A supplier of motion kits sells from a catalogue to technical schools, test labs and small machine shops. Its customers build handling and test rigs, and want travel that is ready to bolt down. They need a set of three rodless linear actuators, each with its motor. One is slow and strong, and is to be a ball screw actuator, as courses ask for one. The second is quick and light, the third quick and heavy. The same drive ends will later be sold with longer strokes, so the speeds below are those of the drives. The heavy axis must also work upright, and hold its load with the power off. Benches are dusty and get splashed.

Customers' cabinets hold 48 V stepper drives and 230 V servo drives, and read magnetic limit switches. Existing brackets fix the carriage threads: four M5 on 65 x 25 mm on the two small axes, and on the heavy one two rows of five M6, 64 mm apart at 40 mm pitch.

We plan 600 sets a year. A set, without drives, should cost at most €2,500 to make.

| | Ball screw | Light | Heavy |
|---|---|---|---|
| Stroke, at least | 200 mm | 250 mm | 200 mm |
| Payload, acceleration | 50 kg, 2 m/s² | 5 kg, 10 m/s² | 20 kg, 10 m/s² |
| Thrust, lasting / peak | 250 / 400 N | 50 / 95 N | 240 / 880 N |
| Drive speed | 0.25 m/s | 2 m/s | 5 m/s |
| Load on carriage | 500 N | 160 N | 10,000 N |
| Length with motor, at most | 650 mm | 600 mm | 800 mm |
| Width, at most | 50 mm without motor and mount | 50 mm without motor and mount | 130 mm with motor |
| Height without motor and mount, at most | 60 mm | 60 mm | – |

All axes: repeatability 0.05 mm, sealing IP54. Mass of the set: at most 25 kg.

**Design reasoning**

**Two small axes from one section, one large**

I start with the forces. The screw axis needs 50 kg × 2 m/s² = 100 N plus friction, so its 250 N is comfortable. The light axis needs 50 N plus its carriage. The heavy carriage will weigh about 2.6 kg, so level acceleration takes 22.6 × 10 = 226 N. Upright, its weight alone is 222 N, and lifting at 10 m/s² takes about 448 N.

The small axes have to fit 50 x 60 mm. A miniature ball rail in each would resist tipping better, but it puts a costly bought part into two axes out of three, and the €2,500 aim speaks against that. I let the carrier slide in the profile itself: a 25 mm bore with a 9 mm slot on top, a 22 mm carrier, and acetal half shells 1.42 mm thick between them. That leaves 0.08 mm a side. On the screw carrier, whose underside is open by 13 mm, 500 N bears on (22 − 13) × 60 = 540 mm², or 0.9 MPa.

Both small axes then share one extruded 6063 section, 472 m a year, and their carriage caps, wipers and covers. The same guide under 10,000 N would see 19 MPa, so the heavy axis gets a size 20 rail with two blocks.

**Pushing with the screw without bending it**

A 12 x 5 rolled screw turns at 3000 rpm for 0.25 m/s. A ground one costs more, and the repeatability asked doesn't call for it. At 90 % efficiency, 400 N needs 400 × 0.005 / (2π × 0.9) = 0.35 N m, and a NEMA 23 stepper holds 1.2 N m. The motor could be folded beside the profile, but that costs a belt stage. In line the unit is 582 mm long, within 650, so in line it stays, with a jaw coupling.

The plain guide has play, and a nut bolted to the carrier would pass it on to the screw as side load. So the nut floats in a gap across the carrier. Its end faces push, and a 3 mm pin in its keyway stops it turning. The gap is 26.04 mm for a 26 mm nut. A double-row angular contact bearing takes the thrust at the motor end, and a 686 lets the far end float.

**The light belt**

At 2 m/s a 5 mm lead would need 24,000 rpm, so this axis takes a belt. An 8 mm AT3 belt on 20 teeth moves 60 mm a turn: 2000 rpm, and 95 N × 9.55 mm = 0.91 N m from a 1.1 N m servo. A bevel box could turn the motor in line, but the servo is 168 mm long and the unit already 514, so it would pass 600. The motor stands out at the side.

Both belt ends are clamped in the carrier, and one clamp is drawn toward the other by an M4 screw. That avoids a sliding pulley in the small end cap. I tension to 145 N, above the 95 N peak, so the slack run stays taut wherever the carriage stands.

**Three to one inside the motor flange**

The heavy axis runs a 25 mm AT10 belt on 24 teeth, 240 mm a turn. Driven directly, a 3.6 N m servo gives 3.6 / 0.0382 = 94 N, far too little. A bought gearbox would add nearly 5 kg by my estimate and take the set past 25 kg. So I build a planetary stage into the motor flange: sun 36, planets 18, ring 72, module 0.8. The planet carrier is also the pulley's shaft.

- Lasting: 3.6 × 3 × 0.97 / 0.0382 = 274 N, less about 30 N drag: 244 N, which I round down to 240 N.
- Peak: 12 N m gives about 880 N in the same way.
- Speed: 5 m/s is 3750 rpm at the motor. Its 1100 W at 3.6 N m mean a rated speed of about 2900 rpm, or 3.9 m/s.
- Teeth: 12 N m over three planets is 278 N each. On 8.8 mm of shared width that is about 130 MPa of root bending (form factor 0.31), which suits case-hardened 16MnCr5.

The 130 mm width limit stands the motor upright, so the belt stands on edge and runs down both sides of the rail. Two M5 screws pull the idler's axle along a slot until each run of the belt holds 900 N, just above the peak thrust.

The carriage must pass a 30 mm slot, so a 20 mm neck joins table and foot. The band's ramps cut the table's ends free of the neck, and the two wings hang on the middle 122 mm, 7.2 mm thick. With 10,000 N on the two screw rows, 5000 × 22 / (122 × 7.2² / 6) gives 104 MPa. Through the centres of the block screws' counterbores it is 89 MPa. That is acceptable for a standing load in 6063-T6, which yields at about 170 MPa.

**Keeping dust out of an open slot**

A stainless band 0.15 mm thick covers each slot, held down by magnetic strips. Inside the carriage it rises over an acetal deflector. At a 35 mm bend radius it sees 193,000 × 0.15 / 70 = 414 MPa, well below the yield strength of hard 301 strip, about 965 MPa. But the bend reverses at every pass, so the band's fatigue life needs an endurance test. Felts in the carriage caps and polyurethane lips along the sides close the gap below the carriage.

**Making 600 sets**

Profiles, carriers and the heavy housings are extruded and then milled. The small axes' end caps and motor mounts are milled from 6061, since no single shape reaches a number that repays a casting die. Support rings, at 4800 a year, and carriage caps are moulded, with draft on the ring halves. Pulleys and gears are hobbed, and the ring's teeth are broached right through the steel flange. The ball screw, rail, bearings, belts, couplings and motors are bought.

**Assembly, wiring and service**

Each belt is wound round its loose pulleys and clamped in its carriage on the bench. The loop slides into the profile, the housings go over the pulleys, and the shafts go in last. The band, covers and motors follow. Changing a belt means the same steps backward. The small belt is tensioned through a plugged window in the profile, the large one through holes in the end plate. Nothing electrical runs inside the axes: cables plug into the motors, and a magnet in each carriage faces the open rear groove, where the switches clamp.

**Check against the brief**

- Stroke: met, 229, 303 and 244 mm between buffers. The buffers are no stops at speed. Around the strokes asked for, 14.5, 26.5 and 22 mm stay spare at each end. On the belt axes that is too little to stop from full speed after a limit switch, so the manual also prescribes travel limits set in the drives.
- Payload and acceleration: the motors' peak forces suffice; to be tested with real friction. Upright, and without the catch named below, the heavy motor's lasting thrust allows 10 m/s² for only about a sixth of the time: (240² − 222²) / 226² = 0.16. A catch of, say, 1 kg would cut that to (240² − 232²) / 236² = 0.07. The buyer has to be asked whether that is enough; if not, the motor must grow.
- Thrust: met by calculation on the light axis. Not shown on the heavy one: 244 and 884 N pass by under 2 %, on estimated drag and efficiency. Both must be measured, the lasting thrust up to 3.9 m/s, and a shortfall calls for a stronger motor. The heavy axis's peak at that speed and the stepper's torque at 3000 rpm are to be tested.
- Drive speed: met at the light axis's motor, 2000 rpm against about 3000 rated. To be tested on the stepper, and on the heavy motor, which must run above its rated speed. At 10 m/s² these strokes allow only about 1.7 m/s on the light axis and 1.6 m/s on the heavy one. For longer strokes, the screw's critical speed has yet to be worked out.
- Carriage loads: missed on the screw axis, where 500 N may sit only 2 N m / 500 N = 4 mm off centre until it has its ball rail. On the other two, to be tested. The light axis has the same guide, so 160 N may sit 2 N m / 160 N = 12.5 mm off centre; if the buyer's loads reach further out, it needs a rail too. Wear of the acetal and the blocks' rating are open, and must be worked out before release.
- Upright holding: met while the belt is whole, 5 N m × 3 / 0.0382 = 393 N against 222 N. Missed when it breaks: the brake acts through the belt, so the load drops. The carriage therefore needs a catch that grips the rail by itself when the belt breaks. The drop until then has to be tested, and the catch may lengthen the axis and must weigh well under 1.8 kg, as the lasting thrust exceeds the weight by only 240 − 222 = 18 N.
- Length: met, 582, 514 and 720 mm. The catch may add up to 80 mm to the heavy axis.
- Width and height: met on the light axis, 41 x 52.5 mm, and on the heavy one, 116 mm wide. The screw axis measures 41 x 52.5 mm too, but its ball rail still has to find room.
- Carriage threads: met.
- Switches: to be tested.
- Repeatability: from one side, to be tested. From both sides it is missed on two axes: the nut's gap can reach about 0.08 mm, and gear backlash is worth about 0.11 mm at the heavy belt. For both, the manual therefore prescribes that the drives end every move slowly and from the same side, which costs time. On the light axis it is to be tested.
- IP54: to be tested.
- Mass: met, about 21.5 kg, which leaves 3.5 kg for the catch and the ball rail.
- Cost: not costed. Quotes for 600 sets, catch and ball rail included, have to be set against the €2,500.

The weakest point is the small axes' guide. I estimate that it takes a roll moment of only 2 N m, so 50 kg may sit just 4 mm off centre unless the customer guides it separately. A 50 kg load that tips can crush a hand, so the screw axis needs a miniature ball rail after all. Its size, its room within 50 x 60 mm and its cost have to be worked out, and with them whether both small axes can still share one section and whether the nut still has to float. The heavy load's inertia is about 17 times the rotor's by estimate, which makes tuning delicate. The small axes' motors also reach below the profile's underside, by 7.5 and 16.5 mm, so they must overhang the bench or the profile must be packed up.

Still open, and not yet in the model below:
- Catch on the heavy carriage: holds up the heavy axis's release.
- Ball rail in the screw axis: holds up that axis's release.

design.py (build123d, millimetres) builds the pieces and their assembly, and ends with product, the parts list, where each made piece names the folder of its shop programs. Its other words: bodies: what moves as one, the first standing still; joins: how the copies of a body hold; joints: a tree, each at 0 in the pose drawn; stops: copies that meet at the end of a range; couples: gears, screws, belts and cables; cables: drawn only; order: each copy with the way it comes from, and how far; show: about six seconds of the product at work; stands: false if it is held, hung or bolted down; mounted: what a wall, door or bench holds; planet: wheels on a carrier; bends: pressed aside as the other moves; carries: the load of its use; yearly: how many are made in a year; spec: the ratings, loads, sizes and flows of such a product; drives: what moves each axis; tools: tool points with their payload; unit: two parts of one bought reducer or screw; tolerances: datums, sizes and fits that matter, by piece. Part 1 of 3:

FILE: design.py
import math
from collections import namedtuple

from build123d import *


# Each unit has x along its profile, from the profile's left end. On the slim units z = 0 is the bore's axis, on the wide unit the underside.
# The profiles lie on one bench plane, which the slim units' motors overhang.
BENCH = 16.5
WIDE_AT, SCREW_AT, BELT_AT = (0, 0, BENCH), (240, 290, BENCH + 21.5), (490, 920, BENCH + 21.5)
X, Y, Z = Vector(1, 0, 0), Vector(0, 1, 0), Vector(0, 0, 1)
FOOT = (Align.CENTER, Align.CENTER, Align.MIN)

# ---------------------------------------------------------------- holes
# kind: through, blind (ends in the drill's point), flat (counterbore), sink (90 degrees), bore (H7, with a lead-in), ream, tap, tap through
Holes = namedtuple("Holes", "kind d depth way at")
PITCH = {3: 0.5, 4: 0.7, 5: 0.8, 6: 1, 8: 1, 24: 1}  # M8 and M24 are fine threads
POINT, LEAD_IN, RUN_OUT = 140, 0.5, 1.75  # drill point; chamfer of seats and spigots; pitches of drilled hole under a tap
CAP_HEAD = {4: (7, 4, 3), 5: (8.5, 5, 4), 6: (10, 6, 5)}  # ISO 4762: head diameter, height, key
LOW_HEAD = {5: (8.5, 3.5, 3)}  # DIN 7984
BUTTON_HEAD = {4: (7.6, 2.2, 2.5)}  # ISO 7380
SUNK_HEAD = {3: (6.72, 1.86, 2), 4: (8.96, 2.48, 2.5)}  # ISO 10642


def grid(a, b):
    return [(u, v) for u in a for v in b]


def both(v):
    return (-v, v)


# ---------------------------------------------------------------- sizes that all units share
DIE_R, KEY_R = 0.4, 0.2  # corners of extrusions; of the small dovetails, which would lose their catch to a larger one
RIB_SIDE = [(-2, 11), (-4.5, 10), (-4.5, 7.2), (0, 8.5), (0, 5.5), (-1.6, 6.2), (-1.6, 3.5), (-5, 4.3)]  # double dovetail: out from the rib's face, across
RIB_PROUD = -RIB_SIDE[0][0]
STRIP_W, STRIP_T = 10.6, 1.6  # the yellow strip, glued in the outer dovetail
END_PLAY = 0.4  # sawn strips are this much shorter than their room
BAND_T, BAND_BEND = 0.15, 35  # 415 MPa each way in the carriage
MAGNETIC_W, MAGNETIC_H, MAGNETIC_PLAY = 2, 1.5, 0.3
DEFLECTOR_T, DEFLECTOR_RAMP, DEFLECTOR_PLAY, DEFLECTOR_PEG_X = 2.4, 7, 0.4, 14  # the band rises over it
PEG_D, PEG_L, PEG_PRESS, PEG_HOLE_DEPTH = 3, 2.5, 0.08, 3  # the moulded pegs of deflectors and support rings
RAMP_R = 3.2  # corners of the band's ramps
COVER_T, COVER_PLAY = 1.8, 0.15
WIPER_H, WIPER_IN, WIPER_PRESS = 1.1, 4.5, 0.15  # room under a carriage; the side wiper from its edge; how far every wiper is pressed back by the profile
WIPER_LIP = [(-0.8, 0.6), (2.4, -WIPER_PRESS), (2.8, 0.2)]  # it leans outward
WIPER_KEY = (0.8, 1.9, 1.3)  # dovetail: half width at the mouth and at the root, depth
CARRIAGE_CAP_T, CARRIAGE_CAP_R, CARRIAGE_CAP_GAP = 3, 1, 0.35
FELT_T, FELT_H, FELT_IN = 1.5, 4, 1.5  # the oiled felt in each cap wipes band and profile
RING_EDGE = 0.15  # corners of the bearings' rings
NIPPLE_D, NIPPLE_HEAD, NIPPLE_L, NIPPLE_PRESS = 4, (6, 2), 2.3, 0.08
BLANK_T, BLANK_PRESS = 2.7, 0.3  # plastic caps that shut bores
SENSING_D, SENSING_H = 6, 3
KEY_PRESS = 0.02  # keyseats are P9

# A carriage: length over its caps, width, top, the profile's top under it, half width and floor of the band's channel,
# half width of the neck, the neck's top under the band's ramps, half length of the deflector's flat, width of the band, undercut that holds the cover.
Table = namedtuple("Table", "length width top deck channel floor neck ramp crest band undercut")
SLIM = Table(117, 33, 31, 18, 8.4, 22, 3, 17.5, 24, 16, 1)
WIDE = Table(218, 100, 66.5, 51.7, 20.5, 60, 10, 50.5, 54, 40, 1.8)
SLIM_END, WIDE_END = SLIM.length / 2 - CARRIAGE_CAP_T, WIDE.length / 2 - CARRIAGE_CAP_T

# ---------------------------------------------------------------- slim units
SCREW_L, BELT_L = 356, 430  # profiles
SCREW_POSE, BELT_POSE = 66.5, 184  # middle of each carriage
SLIM_W, SLIM_BOTTOM, SLIM_R = 40, -21.5, 3
BORE_D, SLIM_SLOT, FLARE = 25, 9, 35  # the bore flares into the slot
SLIM_MAGNETIC_Y = 6.8
SLIM_PORTS, SLIM_PORT_M, SLIM_PORT_DEPTH = grid(both(13.5), both(13.5)), 5, 16  # 27 square

CARRIER_D = 22
# A support ring is two half shells, open below, paired by their walls at assembly so that they fill the gap between carrier and bore to 0.08.
# In the slot they take a roll moment of 2 N m at most
RING_L, RING_X, RING_WALL, RING_SLIT, RING_PEG_X, RING_DRAFT = 30, 40, 1.42, 9.2, 9, 1
RING_PEG_HOLES = [Holes("flat", PEG_D, PEG_HOLE_DEPTH, -s * Y, [(x + dx, s * CARRIER_D / 2, 0) for x, dx in grid(both(RING_X), both(RING_PEG_X))]) for s in both(1)]
SLIM_CAP_SCREWS = grid(both(12.3), [25.3])
SLIM_LOAD_HOLES = Holes("tap", 5, 8, -Z, [(x, y, SLIM.top) for x, y in grid(both(32.5), both(12.5))])  # 65 x 25
SLIM_CARRIER_END_HOLES = [Holes("tap", 3, 8, -s * X, [(s * SLIM_END, y, z) for y, z in SLIM_CAP_SCREWS]) for s in both(1)]
SLIM_MAGNET_SEAT = Holes("flat", SENSING_D + 0.1, 2.8, -Y, [(19, CARRIER_D / 2, -1)])  # it faces the open rear dovetail, where the switches clamp

CAP_W, CAP_R, CAP_T = 41, 4, 22
SPIGOT_D, SPIGOT_H = 24.9, 3
CAP_SCREW_D, CAP_SCREW_HEAD, CAP_SCREW_SHANK, CAP_SCREW_THREAD, CAP_SCREW_FEMALE, CAP_SCREW_SLOT, CAP_SCREW_SUNK = 8.6, 15, 20, 15, 10, 1.6, 0.3
CAP_SCREW_GRIP = CAP_T - CAP_SCREW_HEAD - CAP_SCREW_SUNK
SLIM_CLAMP_L, SLIM_CLAMP_W, SLIM_CLAMP_T, CLAMP_R, CLAMP_PLAY, SLIM_CLAMP_Y = 9, 22, 2.5, 2, 0.15, 4.5
SLIM_CLAMP_X = SLIM_CLAMP_L / 2 + CLAMP_PLAY
SLIM_CLAMP_HOLES = Holes("tap", 3, 4.3, -Z, [(-SLIM_CLAMP_X, y, SLIM.deck) for y in both(SLIM_CLAMP_Y)])
SLIM_BUFFER = (5, 5, 2.8, 3.5)  # diameter, height, stem diameter, stem length; its stem is squeezed by a tenth
SLIM_BUFFER_HOLES = Holes("blind", 2.5, 4.2, -X, [(SPIGOT_H, y, 0) for y in both(9.4)])
WINDOW, WINDOW_Y = (20, 5), SLIM_W / 2 + RIB_SIDE[-1][0]  # a service opening in the rear dovetail's floor
PLUG_L, PLUG_SQUEEZE, PLUG_RIM, PLUG_RIM_T = 2.4, 0.3, 0.8, 1  # the rubber plugs that shut windows and key holes
SLIM_STOP = SPIGOT_H + SLIM_BUFFER[1] + SLIM_END
CAP_HOLES = [Holes("flat", 9, CAP_T - CAP_SCREW_GRIP, X, [(-CAP_T, y, z) for y, z in SLIM_PORTS]),
             Holes("through", 5.5, CAP_T, X, [(-CAP_T, y, z) for y, z in SLIM_PORTS])]

# screw unit
SCREW_D, SCREW_LEAD = 12, 5
# The cylindrical nut floats in a gap across the carrier: its end faces push, a pin in its keyway holds it from turning, and it takes no side load
NUT_D, NUT_L, NUT_KEYWAY, NUT_LUBE_D = 22, 26, (12, 3.1, 1.5), 2
NUT_PLAY, NUT_FLOAT, SCREW_WAY = 0.04, 0.5, 13  # along the screw; under the gap's ceiling; the carrier's slot for the screw
NUT_GAP_TOP, NUT_PIN, NUT_PIN_SUNK = NUT_D / 2 + NUT_FLOAT, (3, 12), 0.2  # the deflector over the pin keeps it in the keyway in any attitude
NUT_PIN_HOLE = Holes("ream", NUT_PIN[0], SLIM.floor - NUT_GAP_TOP + 1.5, -Z, [(0, 0, SLIM.floor)])
SCREW_WINDOW_X = SCREW_L / 2  # at mid-stroke a pointed nozzle reaches the nut's grease hole through it
FIXED_BEARING, FIXED_X = (8, 22, 11), -12  # bore, outside, width; its outer face
FLOATING_BEARING, FLOATING_X = (6, 13, 5), -1
LOCKNUT_D, LOCKNUT_PROUD, SCREW_SHAFT_D, SCREW_SHAFT_L = 13, 2, 6, 17
RETAINER_M, RETAINER_BORE, RETAINER_L, RETAINER_NOSE_D, RETAINER_NOSE_L = 24, 15, 7, 21.8, 1.5
RETAINER_HOLES = Holes("blind", 2.5, 3, -Z, [(x, 0, RETAINER_L) for x in both(9.6)])  # for a pin spanner
CAP_PILOT_D, CAP_PILOT_H, CAP_SPIGOT_H = 25, 2, 1.8
DRIVE_CAP_HOLES = [Holes("bore", CAP_PILOT_D, CAP_PILOT_H, X, [(-CAP_T, 0, 0)]),
                   Holes("tap", RETAINER_M, 8, X, [(CAP_PILOT_H - CAP_T, 0, 0)]),
                   Holes("bore", FIXED_BEARING[1], FIXED_BEARING[2] - RUN_OUT, X, [(FIXED_X + RUN_OUT, 0, 0)]),
                   Holes("through", SCREW_D + 2, CAP_T + SPIGOT_H, X, [(-CAP_T, 0, 0)])]
END_CAP_SEAT = Holes("bore", FLOATING_BEARING[1], 9, -X, [(SPIGOT_H, 0, 0)])
COUPLING_D, COUPLING_L, COUPLING_HUB, COUPLING_SCREW_Y, COUPLING_ROOM, SPIDER_HOLE = 20, 30, 10, 6, 21.6, 7
PLATE_PILOT_D, PLATE_PILOT_H, PLATE_HOLE, PILOT_PLAY = 24, 2, 16, 0.05
SCREW_HOUSING_L, SCREW_COUPLING_X, KEY_HOLE_D = 38, -29, 8
SCREW_HOUSING_HOLES = [Holes("through", COUPLING_ROOM, SCREW_HOUSING_L + CAP_PILOT_H + PLATE_PILOT_H, Z, [(0, 0, -CAP_PILOT_H)]),
                       Holes("through", 5.5, SCREW_HOUSING_L, Z, [(x, y, 0) for x, y in SLIM_PORTS])]
SCREW_KEY_HOLES = Holes("flat", KEY_HOLE_D, CAP_W / 2 - 4, -Y, [(s * 5.8, CAP_W / 2, -SCREW_COUPLING_X - CAP_T + COUPLING_L / 2 - s * COUPLING_HUB) for s in both(1)])
STEPPER_W, STEPPER_R, STEPPER_PLATE_T, STEPPER_FLANGE_T = 57, 3, 10, 5
STEPPER_BOLTS, STEPPER_PILOT, STEPPER_SHAFT = grid(both(23.57), both(23.57)), (38.1, 1.6), (6.35, 20.6)  # NEMA 23
STEPPER_D, STEPPER_L, STEPPER_COVER_D, STEPPER_COVER_L = 57, 93, 58, 36
STEPPER_OUTLET = (20, 12, 7, 164)  # width, length, height, angle
STEPPER_PLATE_HOLES = [Holes("bore", STEPPER_PILOT[0] + PILOT_PLAY, 2, -Z, [(0, 0, STEPPER_PLATE_T)]),
                       Holes("bore", PLATE_PILOT_D, STEPPER_PLATE_T - 2, -Z, [(0, 0, STEPPER_PLATE_T - 2)]),
                       Holes("flat", 9.5, 7, -Z, [(x, y, STEPPER_PLATE_T) for x, y in SLIM_PORTS]),
                       Holes("through", 5.5, STEPPER_PLATE_T, -Z, [(x, y, STEPPER_PLATE_T) for x, y in SLIM_PORTS]),
                       Holes("tap through", 4, STEPPER_PLATE_T, -Z, [(x, y, STEPPER_PLATE_T) for x, y in STEPPER_BOLTS])]

# A toothed belt: pitch, teeth of the pulley, width, pitch line above the pulley's tips, thickness of the back,
# tooth height, tooth width at the tip and at the root, module and pressure angle of the pulley's hob
Belt = namedtuple("Belt", "pitch teeth width line back high tip root hob angle")
AT3 = Belt(3, 20, 8, 0.2, 0.8, 1.1, 1.5, 2.4, 0.9, 20)
AT10 = Belt(10, 24, 25, 0.92, 2, 2.5, 5, 7.3, 3, 25)
TOOTH_PLAY, BELT_LIFT, CLAMP_FLANK = 0.06, 0.02, 30  # tooth play in pitches; the belt's lands over the pulley's tips; flanks of the clamps' teeth


def radii(belt):
    """Pitch circle, tips and roots of the pulley; an AT belt's teeth bear on the roots."""
    pitch = belt.pitch * belt.teeth / (2 * math.pi)
    return pitch, pitch - belt.line, pitch - belt.line - belt.high


# slim belt unit
DRIVE_HOUSING_L, SLIM_PLATE_T, SLIM_DRIVE_X, SLIM_IDLER_X = 52, 10, -22, 7
NIPPLE_HOLE = Holes("through", NIPPLE_D, 4, -Y, [(BELT_L / 2, WINDOW_Y, 0)])  # greases the bore from the rear dovetail
BELT_WINDOW_X = 270  # a ball-end key reaches the tension screw through it
SLIM_TUNNEL = (12.2, 26, 3.1)  # the belt's way through the housing: width, height, corner
IDLER_POCKET = (11.8, 26, 3.1, 18.5)  # the same in the idler cap, and its depth
SLIM_BEARING, SLIM_HUB_Y = (10, 19, 5), 6
SLIM_CIRCLIP = (20, 1, 15)  # JV 19, whose lugs point outward and leave the inner ring free: groove, thickness, inside
SLIM_SHAFT_L, SLIM_SHAFT_COLLAR, GROOVE_PLAY = 24, (12.5, 2), 0.1  # 10 j6 x 24; its collar lies between the pulley and the bearing on the motor's side
SLIM_NEAR_SEAT, SLIM_FAR_SEAT = SLIM_HUB_Y + SLIM_SHAFT_COLLAR[1] + SLIM_BEARING[2], SLIM_HUB_Y + SLIM_BEARING[2]  # the bearings' outer faces
SLIM_KEY, SLIM_KEY_SUNK = (3, 3, 8), 1.8  # DIN 6885 A
SLIM_PULLEY_W, SLIM_FLANGE_D, SLIM_FLANGE_T, SLIM_FLANGE_SEAT_D, SLIM_FLANGE_PRESS, SLIM_FLANGE_LEAD_IN = 10.5, 21.2, 1, 15.5, 0.05, 0.2
SLIM_TEETH_W = SLIM_PULLEY_W - 2 * SLIM_FLANGE_T
IDLER_BEARING, IDLER_PRESS, IDLER_WASHER, IDLER_PIN_L, IDLER_PIN_Y = (4, 13, 5), 0.018, (4.3, 9, 0.8), 30, 18
IDLER_PIN_PRESS = 0.02  # the pin is h6: tight in the cap, and a push fit in the inner rings
IDLER_PIN_HOLE = Holes("ream", IDLER_BEARING[0] - IDLER_PIN_PRESS, 34, Y, [(-SLIM_IDLER_X, -CAP_W / 2, 0)])
SLIM_PLATE_SCREWS, SIDE_SCREW_X = grid(both(15.5), [0]), 16
DRIVE_HOUSING_END_HOLES = [Holes("flat", 9, 6, X, [(-DRIVE_HOUSING_L, y, z) for y, z in SLIM_PORTS]),
                           Holes("through", 5.5, DRIVE_HOUSING_L, X, [(-DRIVE_HOUSING_L, y, z) for y, z in SLIM_PORTS]),
                           Holes("tap", 4, 7.5, X, [(-DRIVE_HOUSING_L, y, z) for y, z in SLIM_PLATE_SCREWS])]
DRIVE_HOUSING_BORE = Holes("bore", SLIM_BEARING[1], CAP_W, Y, [(SLIM_DRIVE_X, -CAP_W / 2, 0)])  # centring bore 19 H7
SIDE_THREAD_DEPTHS = (11.5, 10)
DRIVE_HOUSING_SIDE_HOLES = [Holes("tap", 5, depth, -s * Y, [(SLIM_DRIVE_X + x, s * CAP_W / 2, 0) for x in both(SIDE_SCREW_X)]) for s, depth in zip(both(1), SIDE_THREAD_DEPTHS)]
SLIM_PLATE_HOLES = [Holes("flat", 7.6, 4.2, -Z, [(x, y, SLIM_PLATE_T) for x, y in SLIM_PLATE_SCREWS]),
                    Holes("through", 4.5, SLIM_PLATE_T, -Z, [(x, y, SLIM_PLATE_T) for x, y in SLIM_PLATE_SCREWS]),
                    Holes("tap through", 5, SLIM_PLATE_T, -Z, [(x, y, SLIM_PLATE_T) for x, y in SLIM_PORTS])]
BELT_WAY = (4.6, 10.2, 7, -4, 2)  # through the carrier: half width, the ceiling that backs the belt; the clamps' ledges: half width, from, to
BELT_CLAMP_L, BELT_CLAMP_TEETH, BELT_CLAMP_TOOTH_H, BELT_CLAMP_PLAY, TENSION_Z = 37.5, 12, 0.9, 0.15, 3.5  # twelve teeth hold 300 N
BELT_CLAMP_TOP = radii(AT3)[2] + BELT_CLAMP_TOOTH_H
FIXED_CLAMP_X, TENSION_CLAMP_X = -15.5, 29.5  # fifteen teeth apart; the tension screw's head lies in the carrier's end
BELT_PIN, BELT_PIN_X, BELT_PIN_Z = (3, 20), 8, -1  # two pins, reamed through carrier and clamp together, leave the drive no play
BELT_PIN_PRESS = 0.01  # the holes are reamed under size, so that the reversing thrust can't work the pins out
BELT_PIN_HOLES = Holes("ream", BELT_PIN[0] - BELT_PIN_PRESS, CARRIER_D + 1.5, Y, [(FIXED_CLAMP_X + x, -CARRIER_D / 2, BELT_PIN_Z) for x in both(BELT_PIN_X)])
FIXED_CLAMP_HOLES = [Holes("tap", 4, 18, -X, [(BELT_CLAMP_L / 2, 0, TENSION_Z)]),
                     Holes("through", BELT_PIN_HOLES.d, 2 * BELT_WAY[2], Y, [(x, -BELT_WAY[2], BELT_PIN_Z) for x in both(BELT_PIN_X)])]
TENSION_CLAMP_HOLES = [Holes("through", 4.5, BELT_CLAMP_L, -X, [(BELT_CLAMP_L / 2, 0, TENSION_Z)])]
BELT_HOUSING_L, BELT_HOUSING_H, BELT_HOUSING_R, BELT_HOUSING_NECK, BELT_HOUSING_FLOOR = 45.5, 36, 3, 14, 6
BELT_COUPLING_Z = SLIM_SHAFT_L - COUPLING_HUB + 0.25  # both shafts end short of the spider
BELT_HOUSING_HOLES = [Holes("flat", COUPLING_ROOM, BELT_HOUSING_L + PLATE_PILOT_H - BELT_HOUSING_FLOOR, -Z, [(0, 0, BELT_HOUSING_L + PLATE_PILOT_H)]),
                      Holes("through", BELT_HOUSING_NECK, BELT_HOUSING_FLOOR + CAP_PILOT_H, Z, [(0, 0, -CAP_PILOT_H)]),
                      Holes("through", 5.5, BELT_HOUSING_L, -Z, [(x, 0, BELT_HOUSING_L) for x in both(SIDE_SCREW_X)])]
BELT_KEY_HOLE = Holes("flat", KEY_HOLE_D, BELT_HOUSING_H / 2 - 4, -Y, [(5.8, BELT_HOUSING_H / 2, BELT_COUPLING_Z + COUPLING_HUB / 2)])
BELT_LOWER_KEY_HOLE = Holes("flat", KEY_HOLE_D, BELT_HOUSING_H / 2 - 4, Y, [(5.8, -BELT_HOUSING_H / 2, BELT_COUPLING_Z + COUPLING_L - COUPLING_HUB / 2)])  # for the motor's hub, turned half round
SERVO_W, SERVO_R, SERVO_PLATE_T, SERVO_FLANGE_T = 76, 4, 12, 9
SERVO_BOLTS, SERVO_PILOT, SERVO_SHAFT = grid(both(30), both(30)), (50, 2.5), (9, 23)
SERVO_BODY, SERVO_FLUTE, SERVO_BODY_L, SERVO_L = 64, 8.5, 114, 168
SERVO_BOX, SERVO_BOX_CORNER = (56, 41, 36), 6  # connector box: width, height, length
SERVO_PLUGS, SERVO_PLUG = grid(both(14), [58]), (25, 12, 22, 16)  # barrel diameter and length, thread diameter and length
SERVO_COVER_SCREWS = [(-26, 16), (19, 26), (27, -17), (-17, -26)]
SERVO_PLATE_HOLES = [Holes("bore", SERVO_PILOT[0] + PILOT_PLAY, 3, -Z, [(0, 0, SERVO_PLATE_T)]),
                     Holes("through", PLATE_HOLE, SERVO_PLATE_T, -Z, [(0, 0, SERVO_PLATE_T)]),
                     Holes("flat", 9.5, 7.7, -Z, [(x, 0, SERVO_PLATE_T) for x in both(SIDE_SCREW_X)]),
                     Holes("through", 5.5, SERVO_PLATE_T, -Z, [(x, 0, SERVO_PLATE_T) for x in both(SIDE_SCREW_X)]),
                     Holes("tap through", 5, SERVO_PLATE_T, -Z, [(x, y, SERVO_PLATE_T) for x, y in SERVO_BOLTS]),
                     Holes("bore", PLATE_PILOT_D, PLATE_PILOT_H + 0.5, Z, [(0, 0, 0)])]

# ---------------------------------------------------------------- wide unit
WIDE_L, WIDE_POSE, WIDE_W, WIDE_R, WIDE_MID, WIDE_SLOT, WIDE_MAGNETIC_Y = 490, 198, 116, 4, 26.5, 30, 17.6
WIDE_ROOM = [(19, 10.5), (21, 6.5), (45, 6.5), (45, 47.7), (WIDE_SLOT / 2, 47.7)]
WIDE_FOOT_Y, WIDE_FOOT_GROOVE = 32, (5.5, 6.5, 2)  # dovetails in the underside
WIDE_PORTS, WIDE_PORT_M, WIDE_PORT_DEPTH = grid(both(50), (10, 46)), 6, 18  # 100 x 36
RAIL_W, RAIL_H, RAIL_L, RAIL_Z, RAIL_PITCH, RAIL_SCREWS, RAIL_PLAY = 20, 17.5, 460, 9.5, 60, 8, 0.15  # size 20, tapped from below
RAIL_XS = [(k - (RAIL_SCREWS - 1) / 2) * RAIL_PITCH for k in range(RAIL_SCREWS)]
RAIL_HOLES = [Holes("flat", 11, 6.3, Z, [(WIDE_L / 2 + x, 0, 0) for x in RAIL_XS]), Holes("through", 6.6, RAIL_Z, Z, [(WIDE_L / 2 + x, 0, 0) for x in RAIL_XS])]
BLOCK_W, BLOCK_L, BLOCK_STEEL_L, BLOCK_H, BLOCK_CLEAR, BLOCK_X, BLOCK_HOLES = 44, 77.5, 50.5, 30, 4.6, 52, grid(both(18), both(16))
# The carriage's foot straddles the blocks. Its rear leg has their datum shoulder, and the teeth for the belt's ends; the front one keeps the returning belt off them
FOOT_Z, FOOT_TOP, LEG_Z, LEG_INSIDE, FRONT_LEG_Y, SHOULDER_H = RAIL_Z + BLOCK_H, 47, 7.2, 22.5, -33, 5
CARRIAGE_STOCK, CARRIAGE_BEVEL = 0.5, 1  # milled off the table, the blocks' seat and the shoulder; the table's long edges
# Each block is greased from a nipple in the carriage's rear flank, by a duct to the port on top of its inner end
BLOCK_PORT_X, BLOCK_PORT_D, BLOCK_PORT_DEPTH, GREASE_RING, GREASE_Z, DUCT_D = 31, 6.2, 1.2, (3, 1.5), 57, 2.5
GREASE_XS = both(BLOCK_X - BLOCK_PORT_X)
NIPPLE_SEATS = Holes("ream", NIPPLE_D, 4, -Y, [(x, WIDE.width / 2, GREASE_Z) for x in GREASE_XS])
GREASE_DUCTS = [Holes("blind", NIPPLE_D - 0.2, WIDE.width / 2 + DUCT_D / 2, -Y, NIPPLE_SEATS.at),
                Holes("blind", DUCT_D, GREASE_Z - FOOT_Z, Z, [(x, 0, FOOT_Z) for x in GREASE_XS])]
WIDE_LOAD_HOLES = Holes("tap", 6, 10, -Z, [(40 * k, y, WIDE.top) for k, y in grid(range(-2, 3), both(32))])
WIDE_CAP_SCREWS = grid(both(34), [59.8])
WIDE_CARRIAGE_END_HOLES = [Holes("tap", 4, 9, -s * X, [(s * WIDE_END, y, z) for y, z in WIDE_CAP_SCREWS]) for s in both(1)]
BLOCK_SCREWS, BLOCK_SEAT = [(b + x, y) for b in both(BLOCK_X) for x, y in BLOCK_HOLES], 43.7
BLOCK_SCREW_HOLES = [Holes("flat", 8.8, WIDE.floor - BLOCK_SEAT, -Z, [(x, y, WIDE.floor) for x, y in BLOCK_SCREWS]),
                     Holes("through", 5.5, FOOT_TOP - FOOT_Z, Z, [(x, y, FOOT_Z) for x, y in BLOCK_SCREWS])]
# Two plates squeeze the belt's ends into the leg's teeth, ten each, and their screws flank the belt. The magnet in one faces the open rear dovetail
WIDE_BELT_CLAMP_L, WIDE_BELT_CLAMP_T, WIDE_BELT_CLAMP_X, WIDE_BELT_SQUEEZE, WIDE_BELT_GROOVE = 99, 3, 55, 0.1, 5.2
WIDE_BELT_CLAMP_H, WIDE_BELT_CLAMP_Y = 2 * (WIDE_MID - LEG_Z), radii(AT10)[1] + BELT_LIFT + AT10.back - WIDE_BELT_SQUEEZE
WIDE_BELT_SCREWS = grid(both(25), both(15.3))
WIDE_BELT_CLAMP_HOLES = [Holes("through", 4.5, WIDE_BELT_CLAMP_T, -Z, [(x, y, WIDE_BELT_CLAMP_T) for x, y in WIDE_BELT_SCREWS]),
                         Holes("through", SENSING_D + 0.2, WIDE_BELT_CLAMP_T, -Z, [(0, 0, WIDE_BELT_CLAMP_T)])]
WIDE_BELT_THREADS = Holes("tap", 4, 9.8, -Y, [(c + x, radii(AT10)[2], WIDE_MID + z) for c in both(WIDE_BELT_CLAMP_X) for x, z in WIDE_BELT_SCREWS])

HOUSING_L, HOUSING_H, WIDE_PLATE_T, WIDE_IDLER_X, WIDE_DRIVE_X = 102, 56.5, 10, 47, 48
TUNNEL_W, TUNNEL_Z, TUNNEL_TOP, TUNNEL_R = 86, 10, 43, 4
TONGUE_L, TONGUE_W = 11, 29.4  # reaches into the slot, under the band clamp
WIDE_CLAMP_L, WIDE_CLAMP_T, WIDE_CLAMP_Y = 10, 2, 10
WIDE_CLAMP_X = WIDE_CLAMP_L / 2 + 0.5
WIDE_CLAMP_HOLES = Holes("tap through", 3, WIDE.deck - TUNNEL_TOP, -Z, [(WIDE_CLAMP_X, y, WIDE.deck) for y in both(WIDE_CLAMP_Y)])
WIDE_BUFFER = (8, 6, 4.4, 5)
WIDE_BUFFER_HOLES = Holes("blind", 4, 6, -X, [(TONGUE_L, y, 47) for y in both(4.7)])
WIDE_STOP = TONGUE_L + WIDE_BUFFER[1] + WIDE_END
PLATE_SCREW_ZS = (5.5, 50.5)
WIDE_PLATE_SCREWS, WIDE_FACE_HOLES = grid(both(33), PLATE_SCREW_ZS), grid(both(14), (10, 46))
HOUSING_END_HOLES = [Holes("flat", 10.6, 7, X, [(-HOUSING_L, y, z) for y, z in WIDE_PORTS]),
                     Holes("tap", 5, 13, X, [(-HOUSING_L, y, z) for y, z in WIDE_PLATE_SCREWS])]
HOUSING_PORT_D = 6.6
WIDE_PLATE_HOLES = [Holes("flat", 9, 5.2, -Z, [(x, y, WIDE_PLATE_T) for x, y in WIDE_PLATE_SCREWS]),
                    Holes("through", 5.5, WIDE_PLATE_T, -Z, [(x, y, WIDE_PLATE_T) for x, y in WIDE_PLATE_SCREWS]),
                    Holes("through", 9, WIDE_PLATE_T, -Z, [(0, y, WIDE_PLATE_T) for y in PLATE_SCREW_ZS]),
                    Holes("tap through", 6, WIDE_PLATE_T, -Z, [(x, y, WIDE_PLATE_T) for x, y in WIDE_PORTS]),
                    Holes("tap", 6, 6.5, -Z, [(x, y, WIDE_PLATE_T) for x, y in WIDE_FACE_HOLES])]  # blind, as the belt's tunnel lies behind them
WIDE_PULLEY_Z, WIDE_PULLEY_W, FLANGE_SEAT_D, FLANGE_SEAT_H = 11, 31, 62, 2.5
FLANGE_D, FLANGE_T, FLANGE_PRESS = 81, 1.5, 0.08
AXLE_BEARING, AXLE_LIP, AXLE_LIP_D, AXLE_CIRCLIP = (20, 42, 12), 3.5, 37, (44.5, 1.75, 38.6)  # DIN 472 42, whose lugs stay 3 clear of the spacer
AXLE_PRESS = 0.035  # P7: the outer rings turn, and even the smallest stays tight in aluminium up to 65 C
AXLE_Z, AXLE_L, AXLE_TRAVEL, AXLE_PLAY, AXLE_SPACER_D = 1.5, 53, 3, 0.1, 26
AXLE_SPACER_H = WIDE_PULLEY_Z + AXLE_LIP - TUNNEL_Z - 0.2
AXLE_HOLES = Holes("tap through", 5, AXLE_BEARING[0], X, [(-AXLE_BEARING[0] / 2, 0, z - AXLE_Z) for z in PLATE_SCREW_ZS])
ROUND_COVER_D, ROUND_COVER_DOME = 40, 0.8
ROUND_COVER_SEAT = Holes("flat", ROUND_COVER_D, 1.5, -Z, [(-WIDE_IDLER_X, 0, HOUSING_H)])
TENSION_HOLES = Holes("through", 5.5, HOUSING_L - WIDE_IDLER_X, X, [(-HOUSING_L, 0, z) for z in PLATE_SCREW_ZS])
DRIVE_BEARING, DRIVE_BEARING_Z, DRIVE_HUB_D = (25, 47, 8), 2.5, 30
BACKING_D = 38  # through the floor: a sleeve backs the inner ring while the shaft is pressed in, and a drift takes it out
BACKING_CAP_T = 2  # it ends short of the shaft
WIDE_KEY, WIDE_KEY_SUNK, WIDE_KEY_Z = (8, 7, 22), 4, 25  # DIN 6885 A
WIDE_FLANGE_W, WIDE_FLANGE_R, WIDE_FLANGE_T, WIDE_FLANGE_STEP = 92, 3, 15, (82, 8, 3)  # the step under it: width, corner, height
WIDE_FLANGE_SCREWS = grid(both(24), both(34))
MOTOR_W, MOTOR_R, MOTOR_FLANGE_T = 84, 4, 9
MOTOR_BOLTS, MOTOR_PILOT, MOTOR_SHAFT = grid(both(35.5), both(35.5)), (60, 2.5), (14, 30)
MOTOR_KEY, MOTOR_KEY_SUNK, MOTOR_KEY_Z = (5, 5, 16), 3, -15  # DIN 6885 A
MOTOR_BODY, MOTOR_CORNER, MOTOR_FLUTE, MOTOR_FLUTE_L, MOTOR_SEAM, MOTOR_L = 72, 4, 13, 156, 190, 228
MOTOR_PLUGS, MOTOR_PLUG_Z, MOTOR_PLUG = grid([58], both(15)), 197, (24, 35, 21, 19)

# The built-in planetary stage, of ratio 3, packed with grease: the sun sits on the motor's shaft, the ring's teeth are in the flange, and the carrier is the pulley's shaft
MODULE, GEAR_ANGLE, BACKLASH, SUN_TEETH, PLANET_TEETH, PLANETS = 0.8, 20, 0.03, 36, 18, 3  # each wheel's teeth are thinned by the backlash: 10 arcmin at the pulley
ANNULUS_TEETH, ORBIT = SUN_TEETH + 2 * PLANET_TEETH, MODULE * (SUN_TEETH + PLANET_TEETH) / 2
ANNULUS_BORE, GEAR_RATIO = 56.2, 1 + ANNULUS_TEETH / SUN_TEETH  # its tips are shortened to clear the planets' roots
CARRIER_BEARING, CARRIER_BEARING_Z, CARRIER_SHOULDER_D, CARRIER_TOP = (55, 72, 9), 45, 59, 54.5
CARRIER_SHOULDER_Z = WIDE_PULLEY_Z + WIDE_PULLEY_W
CARRIER_ROOMS = [Holes("flat", 26, 8.5, -Z, [(0, 0, CARRIER_TOP)]), Holes("flat", 16, 14.5, -Z, [(0, 0, CARRIER_TOP)])]  # for the sun's hub, and the motor's shaft
NEEDLES, NEEDLE_PRESS, PLANET_W, PLANET_PLAY = (5, 9, 9), 0.015, 9.6, 0.2
PLANET_Z, PLANET_PIN_HEAD, PLANET_PIN_PRESS = CARRIER_TOP + PLANET_PLAY, (11, 1.5), 0.02
PLANET_PIN_L = PLANET_Z + PLANET_W + PLANET_PLAY - CARRIER_SHOULDER_Z  # pressed in until it is flush below
PLANET_ANGLES = [360 / PLANETS * k for k in range(PLANETS)]
PLANET_PIN_HOLES = Holes("ream", NEEDLES[0] - PLANET_PIN_PRESS, CARRIER_TOP - CARRIER_SHOULDER_Z + 1.5, -Z, [Vector(ORBIT, 0, CARRIER_TOP).rotate(Axis.Z, a) for a in PLANET_ANGLES])
SUN_Z, SUN_W, SUN_HUB_D, SUN_HUB_L = 55.5, 10, 24, 8
SUN_SCREW_HOLE = Holes("tap through", 4, (SUN_HUB_D - MOTOR_SHAFT[0]) / 2, -Y, [(0, SUN_HUB_D / 2, -SUN_HUB_L / 2)])
WIDE_SPIGOT_H = HOUSING_H - CARRIER_BEARING_Z - CARRIER_BEARING[2] - 0.2
SPIGOT_RELIEF = Holes("flat", 67, 0.6, Z, [(0, 0, -WIDE_SPIGOT_H)])  # the spigot meets the outer ring only
DRIVE_HOUSING_TOP_HOLES = [Holes("bore", CARRIER_BEARING[1], HOUSING_H - TUNNEL_TOP, -Z, [(-WIDE_DRIVE_X, 0, HOUSING_H)]),
                           Holes("bore", DRIVE_BEARING[1], TUNNEL_Z - DRIVE_BEARING_Z, -Z, [(-WIDE_DRIVE_X, 0, TUNNEL_Z)]),
                           Holes("through", BACKING_D, DRIVE_BEARING_Z, -Z, [(-WIDE_DRIVE_X, 0, DRIVE_BEARING_Z)]),
                           Holes("tap through", 6, HOUSING_H - TUNNEL_TOP, -Z, [(x - WIDE_DRIVE_X, y, HOUSING_H) for x, y in WIDE_FLANGE_SCREWS])]
WIDE_FLANGE_HOLES = [Holes("bore", MOTOR_PILOT[0] + PILOT_PLAY, 3, -Z, [(0, 0, WIDE_FLANGE_T)]),
                     Holes("through", ANNULUS_BORE, WIDE_FLANGE_T + WIDE_SPIGOT_H, -Z, [(0, 0, WIDE_FLANGE_T)]),
                     Holes("flat", 10.6, 7, -Z, [(x, y, WIDE_FLANGE_T) for x, y in WIDE_FLANGE_SCREWS]),
                     Holes("through", 6.6, WIDE_FLANGE_T, -Z, [(x, y, WIDE_FLANGE_T) for x, y in WIDE_FLANGE_SCREWS]),
                     Holes("tap through", 6, WIDE_FLANGE_T, -Z, [(x, y, WIDE_FLANGE_T) for x, y in MOTOR_BOLTS])]


# ================================================================ features
def point_length(d):
    return d / 2 / math.tan(math.radians(POINT / 2))


def drilled(h):
    """Diameter and depth of the hole that is drilled for h."""
    if h.kind == "tap":
        return h.d - PITCH[h.d], h.depth + RUN_OUT * PITCH[h.d]
    return h.d, h.depth


def half_section(profile):
    with BuildSketch(Plane.XZ) as sketch:
        Polygon(*profile, align=None)
    return sketch.sketch


def turned(profile):
    """A solid of revolution about z, from (radius, z) corners."""
    with BuildPart() as part:
        revolve(half_section(profile), Axis.Z)
    return part.part


def cut(*sets):
    """Cuts sets of holes into the part that is being built."""
    for h in sets:
        r, (core, deep) = h.d / 2, drilled(h)
        side = {"sink": [(r, 0), (r - h.depth, h.depth)], "bore": [(r + LEAD_IN, 0), (r, LEAD_IN), (r, h.depth)]}.get(h.kind, [(r, 0), (r, h.depth)])
        if h.kind == "tap":
            side += [(core / 2, h.depth), (core / 2, deep)]
        pointed = h.kind in ("tap", "blind", "ream") and core < 20
        tool = turned([(0, 0), *side, (0, deep + pointed * point_length(core))])
        with Locations(*[Plane(p, z_dir=h.way).location for p in h.at]):
            add(tool, mode=Mode.SUBTRACT)


def along_x(sketch, x0, x1, mode=Mode.ADD):
    """Extrudes a section drawn in (y, z) from x0 to x1."""
    extrude(Plane.YZ.offset(x0) * sketch, x1 - x0, dir=X, mode=mode)


def along_z(sketch, z0, z1, mode=Mode.ADD):
    extrude(Plane.XY.offset(z0) * sketch, z1 - z0, dir=Z, mode=mode)


def rounded(w, h, r, at=(0, 0)):
    with BuildSketch() as sketch:
        with Locations(at):
            RectangleRounded(w, h, r) if r else Rectangle(w, h)
    return sketch.sketch


def discs(d, places=((0, 0),)):
    with BuildSketch() as sketch:
        with Locations(*places):
            Circle(d / 2)
    return sketch.sketch


def slots(length, width, places, angle=0):
    with BuildSketch() as sketch:
        with Locations(*places):
            SlotOverall(length, width, rotation=angle)
    return sketch.sketch


def mirrored(half):
    """The whole outline from its right half."""
    return [*half, *[(-u, v) for u, v in reversed(half)]]


def sharp(sketch):
    """The corners of a sketch at which its edges don't run on smoothly."""
    ends = {}
    for edge in sketch.edges():
        for t in (0, 1):
            ends.setdefault(tuple(round(c, 4) for c in edge @ t), []).append(edge % t)
    return [v for v in sketch.vertices() if abs((w := ends[tuple(round(c, 4) for c in v)])[0].dot(w[-1])) < 0.97]


def near(sketch, places):
    return [sketch.vertices().sort_by_distance((*p, 0))[0] for p in places]


def spigot_profile(d, h):
    return [(0, 0), (d / 2, 0), (d / 2, h - LEAD_IN), (d / 2 - LEAD_IN, h), (0, h)]


def spigot(d, h, at, way):
    with Locations(Plane(at, z_dir=way).location):
        add(turned(spigot_profile(d, h)))


def ring_profile(bore, d, h, edge=0.0):
    a, b = bore / 2, d / 2
    if not edge:
        return [(a, 0), (b, 0), (b, h), (a, h)]
    return [(a, edge), (a + edge, 0), (b - edge, 0), (b, edge), (b, h - edge), (b - edge, h), (a + edge, h), (a, h - edge)]


# ================================================================ profiles, bands and strips
def rib(face, mid):
    """The double dovetail on a flank, from the top down."""
    return [(face + u, mid + v) for u, v in RIB_SIDE] + [(face + u, mid - v) for u, v in reversed(RIB_SIDE)]


def keyhole(radius, neck, top):
    """A round that flares into a neck."""
    c, s = math.cos(math.radians(FLARE)), math.sin(math.radians(FLARE))
    with BuildSketch() as sketch:
        with BuildLine():
            side = [(radius * c, radius * s), (neck, (radius - neck * c) / s), (neck, top)]
            Polyline(*mirrored(side))
            ThreePointArc((-radius * c, radius * s), (0, -radius), side[0])
        make_face()
    return sketch.sketch


def magnetic_grooves(y, deck):
    with BuildSketch() as sketch:
        with Locations(*grid(both(y), [deck])):
            Rectangle(MAGNETIC_W + MAGNETIC_PLAY, 2 * MAGNETIC_H)
    return sketch.sketch


def slim_section():
    flank, sole = SLIM_W / 2 - RIB_PROUD, SLIM_BOTTOM + RIB_PROUD
    with BuildSketch() as sketch:
        Polygon(*mirrored([(flank, SLIM.deck), *rib(SLIM_W / 2, 0), (flank, sole), *[(v, SLIM_BOTTOM - u) for u, v in RIB_SIDE]])[::-1], align=None)
        fillet(near(sketch, grid(both(flank), (SLIM.deck, sole))), SLIM_R)
        add(keyhole(BORE_D / 2, SLIM_SLOT / 2, SLIM.deck + 1), mode=Mode.SUBTRACT)
        add(magnetic_grooves(SLIM_MAGNETIC_Y, SLIM.deck), mode=Mode.SUBTRACT)
        fillet(sharp(sketch), DIE_R)
        add(discs(SLIM_PORT_M - PITCH[SLIM_PORT_M], SLIM_PORTS), mode=Mode.SUBTRACT)
    return sketch.sketch


def wide_section():
    flank, (mouth, root, deep) = WIDE_W / 2 - RIB_PROUD, WIDE_FOOT_GROOVE
    groove = [(WIDE_FOOT_Y + u, v) for u, v in mirrored([(mouth, 0), (root, deep)])]
    with BuildSketch() as sketch:
        Polygon(*mirrored([(flank, WIDE.deck), *rib(WIDE_W / 2, WIDE_MID), (flank, 0), *groove])[::-1], align=None)
        fillet(near(sketch, grid(both(flank), (WIDE.deck, 0))), WIDE_R)
        Polygon(*mirrored([*WIDE_ROOM, (WIDE_SLOT / 2, WIDE.deck + 1)]), align=None, mode=Mode.SUBTRACT)
        add(magnetic_grooves(WIDE_MAGNETIC_Y, WIDE.deck), mode=Mode.SUBTRACT)
        fillet(sharp(sketch), DIE_R)
        add(discs(WIDE_PORT_M - PITCH[WIDE_PORT_M], WIDE_PORTS), mode=Mode.SUBTRACT)
    return sketch.sketch


def port_threads(ports, m, depth, length):
    return [Holes("tap through", m, depth, way, [(x, y, z) for y, z in ports]) for x, way in ((0, X), (length, -X))]


def window(over=0.0):
    return slots(WINDOW[0] + 2 * over, WINDOW[1] + 2 * over, [(0, 0)])


def slim_tube(length, window_x):
    along_x(slim_section(), 0, length)
    cut(*port_threads(SLIM_PORTS, SLIM_PORT_M, SLIM_PORT_DEPTH, length))
    extrude(Plane((window_x, WINDOW_Y, 0), X, -Y) * window(), WINDOW_Y, mode=Mode.SUBTRACT)


def make_screw_profile():
    with BuildPart() as part:
        slim_tube(SCREW_L, SCREW_WINDOW_X)
    return part.part


def make_belt_profile():
    with BuildPart() as part:
        slim_tube(BELT_L, BELT_WINDOW_X)
        cut(NIPPLE_HOLE)
    return part.part


def make_wide_profile():
    with BuildPart() as part:
        along_x(wide_section(), 0, WIDE_L)
        along_x(rounded(RAIL_W + RAIL_PLAY, 4, 0, (0, RAIL_Z + 2)), 0, WIDE_L, Mode.SUBTRACT)  # the rail's seat
        cut(*port_threads(WIDE_PORTS, WIDE_PORT_M, WIDE_PORT_DEPTH, WIDE_L), *RAIL_HOLES)
    return part.part


def strip_section():
    return rounded(STRIP_T, STRIP_W, DIE_R, (STRIP_T / 2, 0))


def sawn(section, length):
    with BuildPart() as part:
        along_x(section, -length / 2, length / 2)
    return part.part


def make_screw_groove_strip():
    return sawn(strip_section(), SCREW_L - END_PLAY)


def make_belt_groove_strip():
    return sawn(strip_section(), BELT_L - END_PLAY)


def make_wide_groove_strip():
    return sawn(strip_section(), WIDE_L - END_PLAY)


def make_magnetic_strip(length):
    return sawn(rounded(MAGNETIC_W, MAGNETIC_H, DIE_R, (0, -MAGNETIC_H / 2)), length - END_PLAY)


def band_ramp(t):
    """Where the band's underside leaves the profile and where it tops the deflector (corners, from the carriage's middle), its lift and its slope."""
    lift, foot, slope = t.floor + DEFLECTOR_T - t.deck, t.length / 2 - CARRIAGE_CAP_T, 0
    for _ in range(20):
        tangent = (BAND_BEND + BAND_T) * math.tan(slope / 2)
        slope = math.atan(lift / (foot - t.crest - 2 * tangent))
    return foot - tangent, t.crest + tangent, lift, slope


Band = namedtuple("Band", "table pose length inset screw_y")  # inset: its screws from the profile's ends
SCREW_BAND = Band(SLIM, SCREW_POSE, SCREW_L, -SLIM_CLAMP_X, SLIM_CLAMP_Y)
BELT_BAND = Band(SLIM, BELT_POSE, BELT_L, -SLIM_CLAMP_X, SLIM_CLAMP_Y)
WIDE_BAND = Band(WIDE, WIDE_POSE, WIDE_L, WIDE_CLAMP_X, WIDE_CLAMP_Y)
BAND_TAIL, BAND_HOLE = 4, 3.4  # past its screws; for M3


def band(b):
    """The cover band as it lies: its wave is elastic and travels with the carriage."""
    foot, top, lift, slope = band_ramp(b.table)
    start, end, lean = b.inset - BAND_TAIL, b.length - b.inset + BAND_TAIL, BAND_T * math.tan(slope / 2)
    under = [(start, 0), (b.pose - foot, 0), (b.pose - top, lift), (b.pose + top, lift), (b.pose + foot, 0), (end, 0)]
    over = [(x + k * lean, z + BAND_T) for (x, z), k in zip(under, (0, -1, -1, 1, 1, 0))]
    with BuildPart() as part:
        with BuildSketch(Plane.XZ.offset(-b.table.band / 2)):
            with BuildLine():
                inner, outer = BAND_BEND, BAND_BEND + BAND_T
                FilletPolyline(*under, radius=[outer, inner, inner, outer])
                FilletPolyline(*over, radius=[inner, outer, outer, inner])
                Line(under[0], over[0])
                Line(under[-1], over[-1])
            make_face()
        extrude(amount=b.table.band)
        cut(Holes("through", BAND_HOLE, BAND_T, Z, [(x, y, 0) for x, y in grid((b.inset, b.length - b.inset), both(b.screw_y))]))
    return part.part


def make_screw_band():
    return band(SCREW_BAND)


def make_belt_band():
    return band(BELT_BAND)


def make_wide_band():
    return band(WIDE_BAND)


def band_clamp_holes(thick, screw_y):
    at = [(0, y, thick) for y in both(screw_y)]
    return Holes("through", BAND_HOLE, thick, -Z, at), Holes("sink", *SUNK_HEAD[3][:2], -Z, at)


def make_slim_band_clamp():
    with BuildPart() as part:
        along_z(rounded(SLIM_CLAMP_L, SLIM_CLAMP_W, CLAMP_R), 0, SLIM_CLAMP_T)
        cut(*band_clamp_holes(SLIM_CLAMP_T, SLIM_CLAMP_Y))
    return part.part


def make_wide_band_clamp():
    with BuildPart() as part:
        along_z(rounded(WIDE_CLAMP_L, WIDE.band, CLAMP_R), 0, WIDE_CLAMP_T)
        cut(*band_clamp_holes(WIDE_CLAMP_T, WIDE_CLAMP_Y))
    return part.part


# ================================================================ carriages
def table_outline(t, stock=0.0):
    """The right half of a carriage's section, from the neck round to the channel's floor; with stock, its top stands that much higher and has a bevelled edge."""
    under, edge, (mouth, root, deep) = t.deck + WIPER_H, t.width / 2, WIPER_KEY
    key = [(edge - WIPER_IN + u, under + v) for u, v in mirrored([(-mouth, 0), (-root, deep)])]
    ledge = t.top - COVER_T
    top = [(edge, t.top - CARRIAGE_BEVEL), (edge - CARRIAGE_BEVEL - stock, t.top + stock), (t.channel - stock, t.top + stock)] if stock else [(edge, t.top), (t.channel, t.top)]
    return [(t.neck, under), *key, (edge, under), *top, (t.channel + t.undercut, ledge), (t.channel, ledge - t.undercut), (t.channel, t.floor)]


def key_corners(sketch, t):
    """The corners of the wipers' dovetails."""
    return near(sketch, mirrored(table_outline(t)[1:5]))


def slim_carrier_section(belt):
    with BuildSketch() as sketch:
        Polygon(*mirrored(table_outline(SLIM)), align=None)
        add(keyhole(CARRIER_D / 2, SLIM.neck, SLIM.deck + WIPER_H))
        if belt:
            half, ceiling, ledge, low, high = BELT_WAY
            Polygon(*mirrored([(half, -CARRIER_D), (half, low), (ledge, low), (ledge, high), (half, high), (half, ceiling)]), align=None, mode=Mode.SUBTRACT)
        else:
            add(slots(CARRIER_D + SCREW_WAY, SCREW_WAY, [(0, -CARRIER_D / 2)], 90), mode=Mode.SUBTRACT)
        fillet(key_corners(sketch, SLIM), KEY_R)
        fillet([v for v in sharp(sketch) if not (belt and v.Y == BELT_WAY[1])], DIE_R)
    return sketch.sketch


def wide_carriage_section():
    """As extruded, with stock on the table, the blocks' seat and their shoulder."""
    face, seat, shoulder, low = radii(AT10)[1], FOOT_Z - CARRIAGE_STOCK, BLOCK_W / 2 - CARRIAGE_STOCK, FOOT_Z - SHOULDER_H
    with BuildSketch() as sketch:
        Polygon(*mirrored([(WIDE.neck, FOOT_TOP), *table_outline(WIDE, CARRIAGE_STOCK)]), align=None)
        Polygon((face, FOOT_TOP), (FRONT_LEG_Y, FOOT_TOP), (FRONT_LEG_Y, LEG_Z), (-LEG_INSIDE, LEG_Z), (-LEG_INSIDE, seat), (shoulder, seat), (shoulder, low),
                (LEG_INSIDE, low - 1), (LEG_INSIDE, LEG_Z), (face, LEG_Z), align=None)
        fillet(key_corners(sketch, WIDE), KEY_R)
        fillet(sharp(sketch), DIE_R)
    return sketch.sketch


def ramp_pockets(t):
    """The channel's floor is cut away at both ends, where the band comes down."""
    with BuildSketch() as sketch:
        with Locations(*grid(both(t.crest + DEFLECTOR_RAMP + t.length / 2), [0])):
            RectangleRounded(t.length, 2 * t.channel, RAMP_R)
    return sketch.sketch


def deflector_holes(t):
    return Holes("blind", PEG_D, PEG_HOLE_DEPTH, -Z, [(x, 0, t.floor) for x in both(DEFLECTOR_PEG_X)])


def band_way(t):
    along_z(ramp_pockets(t), t.ramp, t.floor + 1, Mode.SUBTRACT)
    cut(deflector_holes(t))

def tooth_gaps(xs, width, floor, top):
    """Gaps for a belt's teeth, at xs along it; width is that of their floor."""
    with BuildSketch() as sketch:
        with Locations(*grid(xs, [0])):
            Polygon(*mirrored([(width / 2, floor), (width / 2 + (top - floor) * math.tan(math.radians(CLAMP_FLANK)), top)]), align=None)
    return sketch.sketch


def slim_carrier_blank(belt):
    along_x(slim_carrier_section(belt), -SLIM_END, SLIM_END)
    band_way(SLIM)
    cut(SLIM_LOAD_HOLES, *SLIM_CARRIER_END_HOLES, *RING_PEG_HOLES, SLIM_MAGNET_SEAT)


def make_screw_carrier():
    with BuildPart() as part:
        slim_carrier_blank(False)
        along_z(rounded(NUT_L + NUT_PLAY, BORE_D, 0), -CARRIER_D, NUT_GAP_TOP, Mode.SUBTRACT)
        cut(NUT_PIN_HOLE)
    return part.part


def make_belt_carrier():
    with BuildPart() as part:
        slim_carrier_blank(True)
        cut(BELT_PIN_HOLES)
    return part.part


def wide_belt_grooves():
    count = int(WIDE_END / AT10.pitch)
    return [k * AT10.pitch for k in range(-count, count + 1)]


def make_wide_carriage():
    _, tips, roots = radii(AT10)
    with BuildPart() as part:
        along_x(wide_carriage_section(), -WIDE_END, WIDE_END)
        along_z(rounded(WIDE.length, WIDE.width, 0), WIDE.top, WIDE.top + 1, Mode.SUBTRACT)  # the table
        along_z(rounded(WIDE.length, LEG_INSIDE + BLOCK_W / 2, 0, (0, (BLOCK_W / 2 - LEG_INSIDE) / 2)), LEG_Z, FOOT_Z, Mode.SUBTRACT)  # the blocks' seat and shoulder
        along_z(tooth_gaps(wide_belt_grooves(), WIDE_BELT_GROOVE, roots, tips), LEG_Z, FOOT_TOP, Mode.SUBTRACT)
        band_way(WIDE)
        cut(WIDE_LOAD_HOLES, *WIDE_CARRIAGE_END_HOLES, *BLOCK_SCREW_HOLES, WIDE_BELT_THREADS, NIPPLE_SEATS, *GREASE_DUCTS)
    return part.part


def ring_room():
    """What a support ring leaves free: the carrier, and the slit below."""
    with BuildSketch() as sketch:
        add(keyhole(CARRIER_D / 2, SLIM.neck, SLIM.top))
        add(rounded(RING_SLIT, 2 * BORE_D, 0, (0, -BORE_D)))
    return sketch.sketch


def make_support_ring():
    """Half a guide ring, for either side. The carrier bears on the bore through its wall; its pegs only take it along."""
    with BuildPart() as part:
        along_x(keyhole(CARRIER_D / 2 + RING_WALL, SLIM.neck + RING_WALL, SLIM.ramp), -RING_L / 2, RING_L / 2)
        along_x(ring_room(), -RING_L / 2, RING_L / 2, Mode.SUBTRACT)
        with BuildSketch():
            Polygon(*mirrored([(RING_L / 2, 0), (RING_L / 2 - BORE_D * math.tan(math.radians(RING_DRAFT)), BORE_D)]), align=None)
        extrude(amount=BORE_D, both=True, mode=Mode.INTERSECT)
        for x in both(RING_PEG_X):
            spigot(PEG_D + PEG_PRESS, PEG_L + RING_WALL / 2, (x, (CARRIER_D + RING_WALL) / 2, 0), -Y)
    return part.part


def felt_size(t):
    return t.width - 2 * FELT_IN, FELT_H


def felt_z(t):
    return t.deck - WIPER_PRESS + FELT_H / 2


def end_wiper(t):
    with BuildPart() as part:
        along_z(rounded(*felt_size(t), 0), 0, FELT_T)
    return part.part


def make_slim_end_wiper():
    return end_wiper(SLIM)


def make_wide_end_wiper():
    return end_wiper(WIDE)


def carriage_cap(t, screws, m):
    """Closes the band's channel; the felt in its rebate lays the band down on the profile."""
    low = t.deck + CARRIAGE_CAP_GAP
    with BuildPart() as part:
        with BuildSketch() as face:
            with Locations((0, (t.top + low) / 2)):
                RectangleRounded(t.width, t.top - low, CARRIAGE_CAP_R)
            with Locations((0, low)):
                Rectangle(2 * t.channel, 2 * BAND_T, mode=Mode.SUBTRACT)
        along_x(face.sketch, 0, CARRIAGE_CAP_T)
        along_x(rounded(*felt_size(t), 0, (0, felt_z(t))), 0, FELT_T, Mode.SUBTRACT)
        at = [(CARRIAGE_CAP_T, y, z) for y, z in screws]
        cut(Holes("through", m + 0.4, CARRIAGE_CAP_T, -X, at), Holes("sink", *SUNK_HEAD[m][:2], -X, at))
    return part.part


def make_slim_carriage_cap():
    return carriage_cap(SLIM, SLIM_CAP_SCREWS, 3)


def make_wide_carriage_cap():
    return carriage_cap(WIDE, WIDE_CAP_SCREWS, 4)


def cover_section(t):
    half, ledge = t.channel - COVER_PLAY, t.top - COVER_T
    with BuildSketch() as sketch:
        Polygon(*mirrored([(half + t.undercut, ledge - COVER_PLAY), (half, t.top - COVER_PLAY)]), align=None)
        fillet(sketch.vertices(), KEY_R)
    return sketch.sketch


def make_slim_carriage_cover():
    return sawn(cover_section(SLIM), 2 * SLIM_END - END_PLAY)


def make_wide_carriage_cover():
    return sawn(cover_section(WIDE), 2 * WIDE_END - END_PLAY)


def wiper_section():
    mouth, root, deep = WIPER_KEY
    with BuildSketch() as sketch:
        Polygon(*WIPER_LIP, *mirrored([(mouth, WIPER_H), (root - 0.2, WIPER_H + deep)]), align=None)
        fillet([v for v in sketch.vertices() if v.Y > WIPER_H], KEY_R)
    return sketch.sketch


def make_slim_side_wiper():
    return sawn(wiper_section(), 2 * SLIM_END)


def make_wide_side_wiper():
    return sawn(wiper_section(), 2 * WIDE_END)


def deflector(t):
    """The band slides over its crest."""
    end, drop = t.crest + DEFLECTOR_RAMP, lambda x: DEFLECTOR_T - BAND_BEND + math.sqrt(BAND_BEND ** 2 - x * x)
    with BuildPart() as part:
        with BuildSketch(Plane.XZ):
            with BuildLine():
                Polyline((0, DEFLECTOR_T), (t.crest, DEFLECTOR_T))
                ThreePointArc(*[(t.crest + x, drop(x)) for x in (0, DEFLECTOR_RAMP / 2, DEFLECTOR_RAMP)])
                Polyline((end, drop(DEFLECTOR_RAMP)), (end, 0), (0, 0))
                mirror(about=Plane.YZ)
            make_face()
        extrude(amount=t.channel - DEFLECTOR_PLAY, both=True)
        for x in both(DEFLECTOR_PEG_X):
            spigot(PEG_D + PEG_PRESS, PEG_L, (x, 0, 0), -Z)
    return part.part


def make_slim_band_deflector():
    return deflector(SLIM)


def make_wide_band_deflector():
    return deflector(WIDE)


# ================================================================ slim end caps: x = 0 is the face on the profile
def clamp_notch():
    return rounded(2 * (SLIM_CLAMP_L + 2 * CLAMP_PLAY), SLIM_CLAMP_W + 2 * CLAMP_PLAY, CLAMP_R + CLAMP_PLAY)


def slim_cap_blank(length):
    along_x(rounded(CAP_W, CAP_W, CAP_R), -length, 0)
    spigot(SPIGOT_D, SPIGOT_H, (0, 0, 0), X)
    along_z(clamp_notch(), SLIM.deck, CAP_W, Mode.SUBTRACT)
    cut(SLIM_CLAMP_HOLES, SLIM_BUFFER_HOLES)


def make_screw_drive_cap():
    with BuildPart() as part:
        slim_cap_blank(CAP_T)
        cut(*CAP_HOLES, *DRIVE_CAP_HOLES)
    return part.part


def make_screw_end_cap():
    with BuildPart() as part:
        slim_cap_blank(CAP_T)
        cut(*CAP_HOLES, END_CAP_SEAT)
    return part.part


def make_idler_cap():
    with BuildPart() as part:
        slim_cap_blank(CAP_T)
        along_x(rounded(*IDLER_POCKET[:3]), -IDLER_POCKET[3], SPIGOT_H, Mode.SUBTRACT)
        cut(*CAP_HOLES, IDLER_PIN_HOLE)
    return part.part
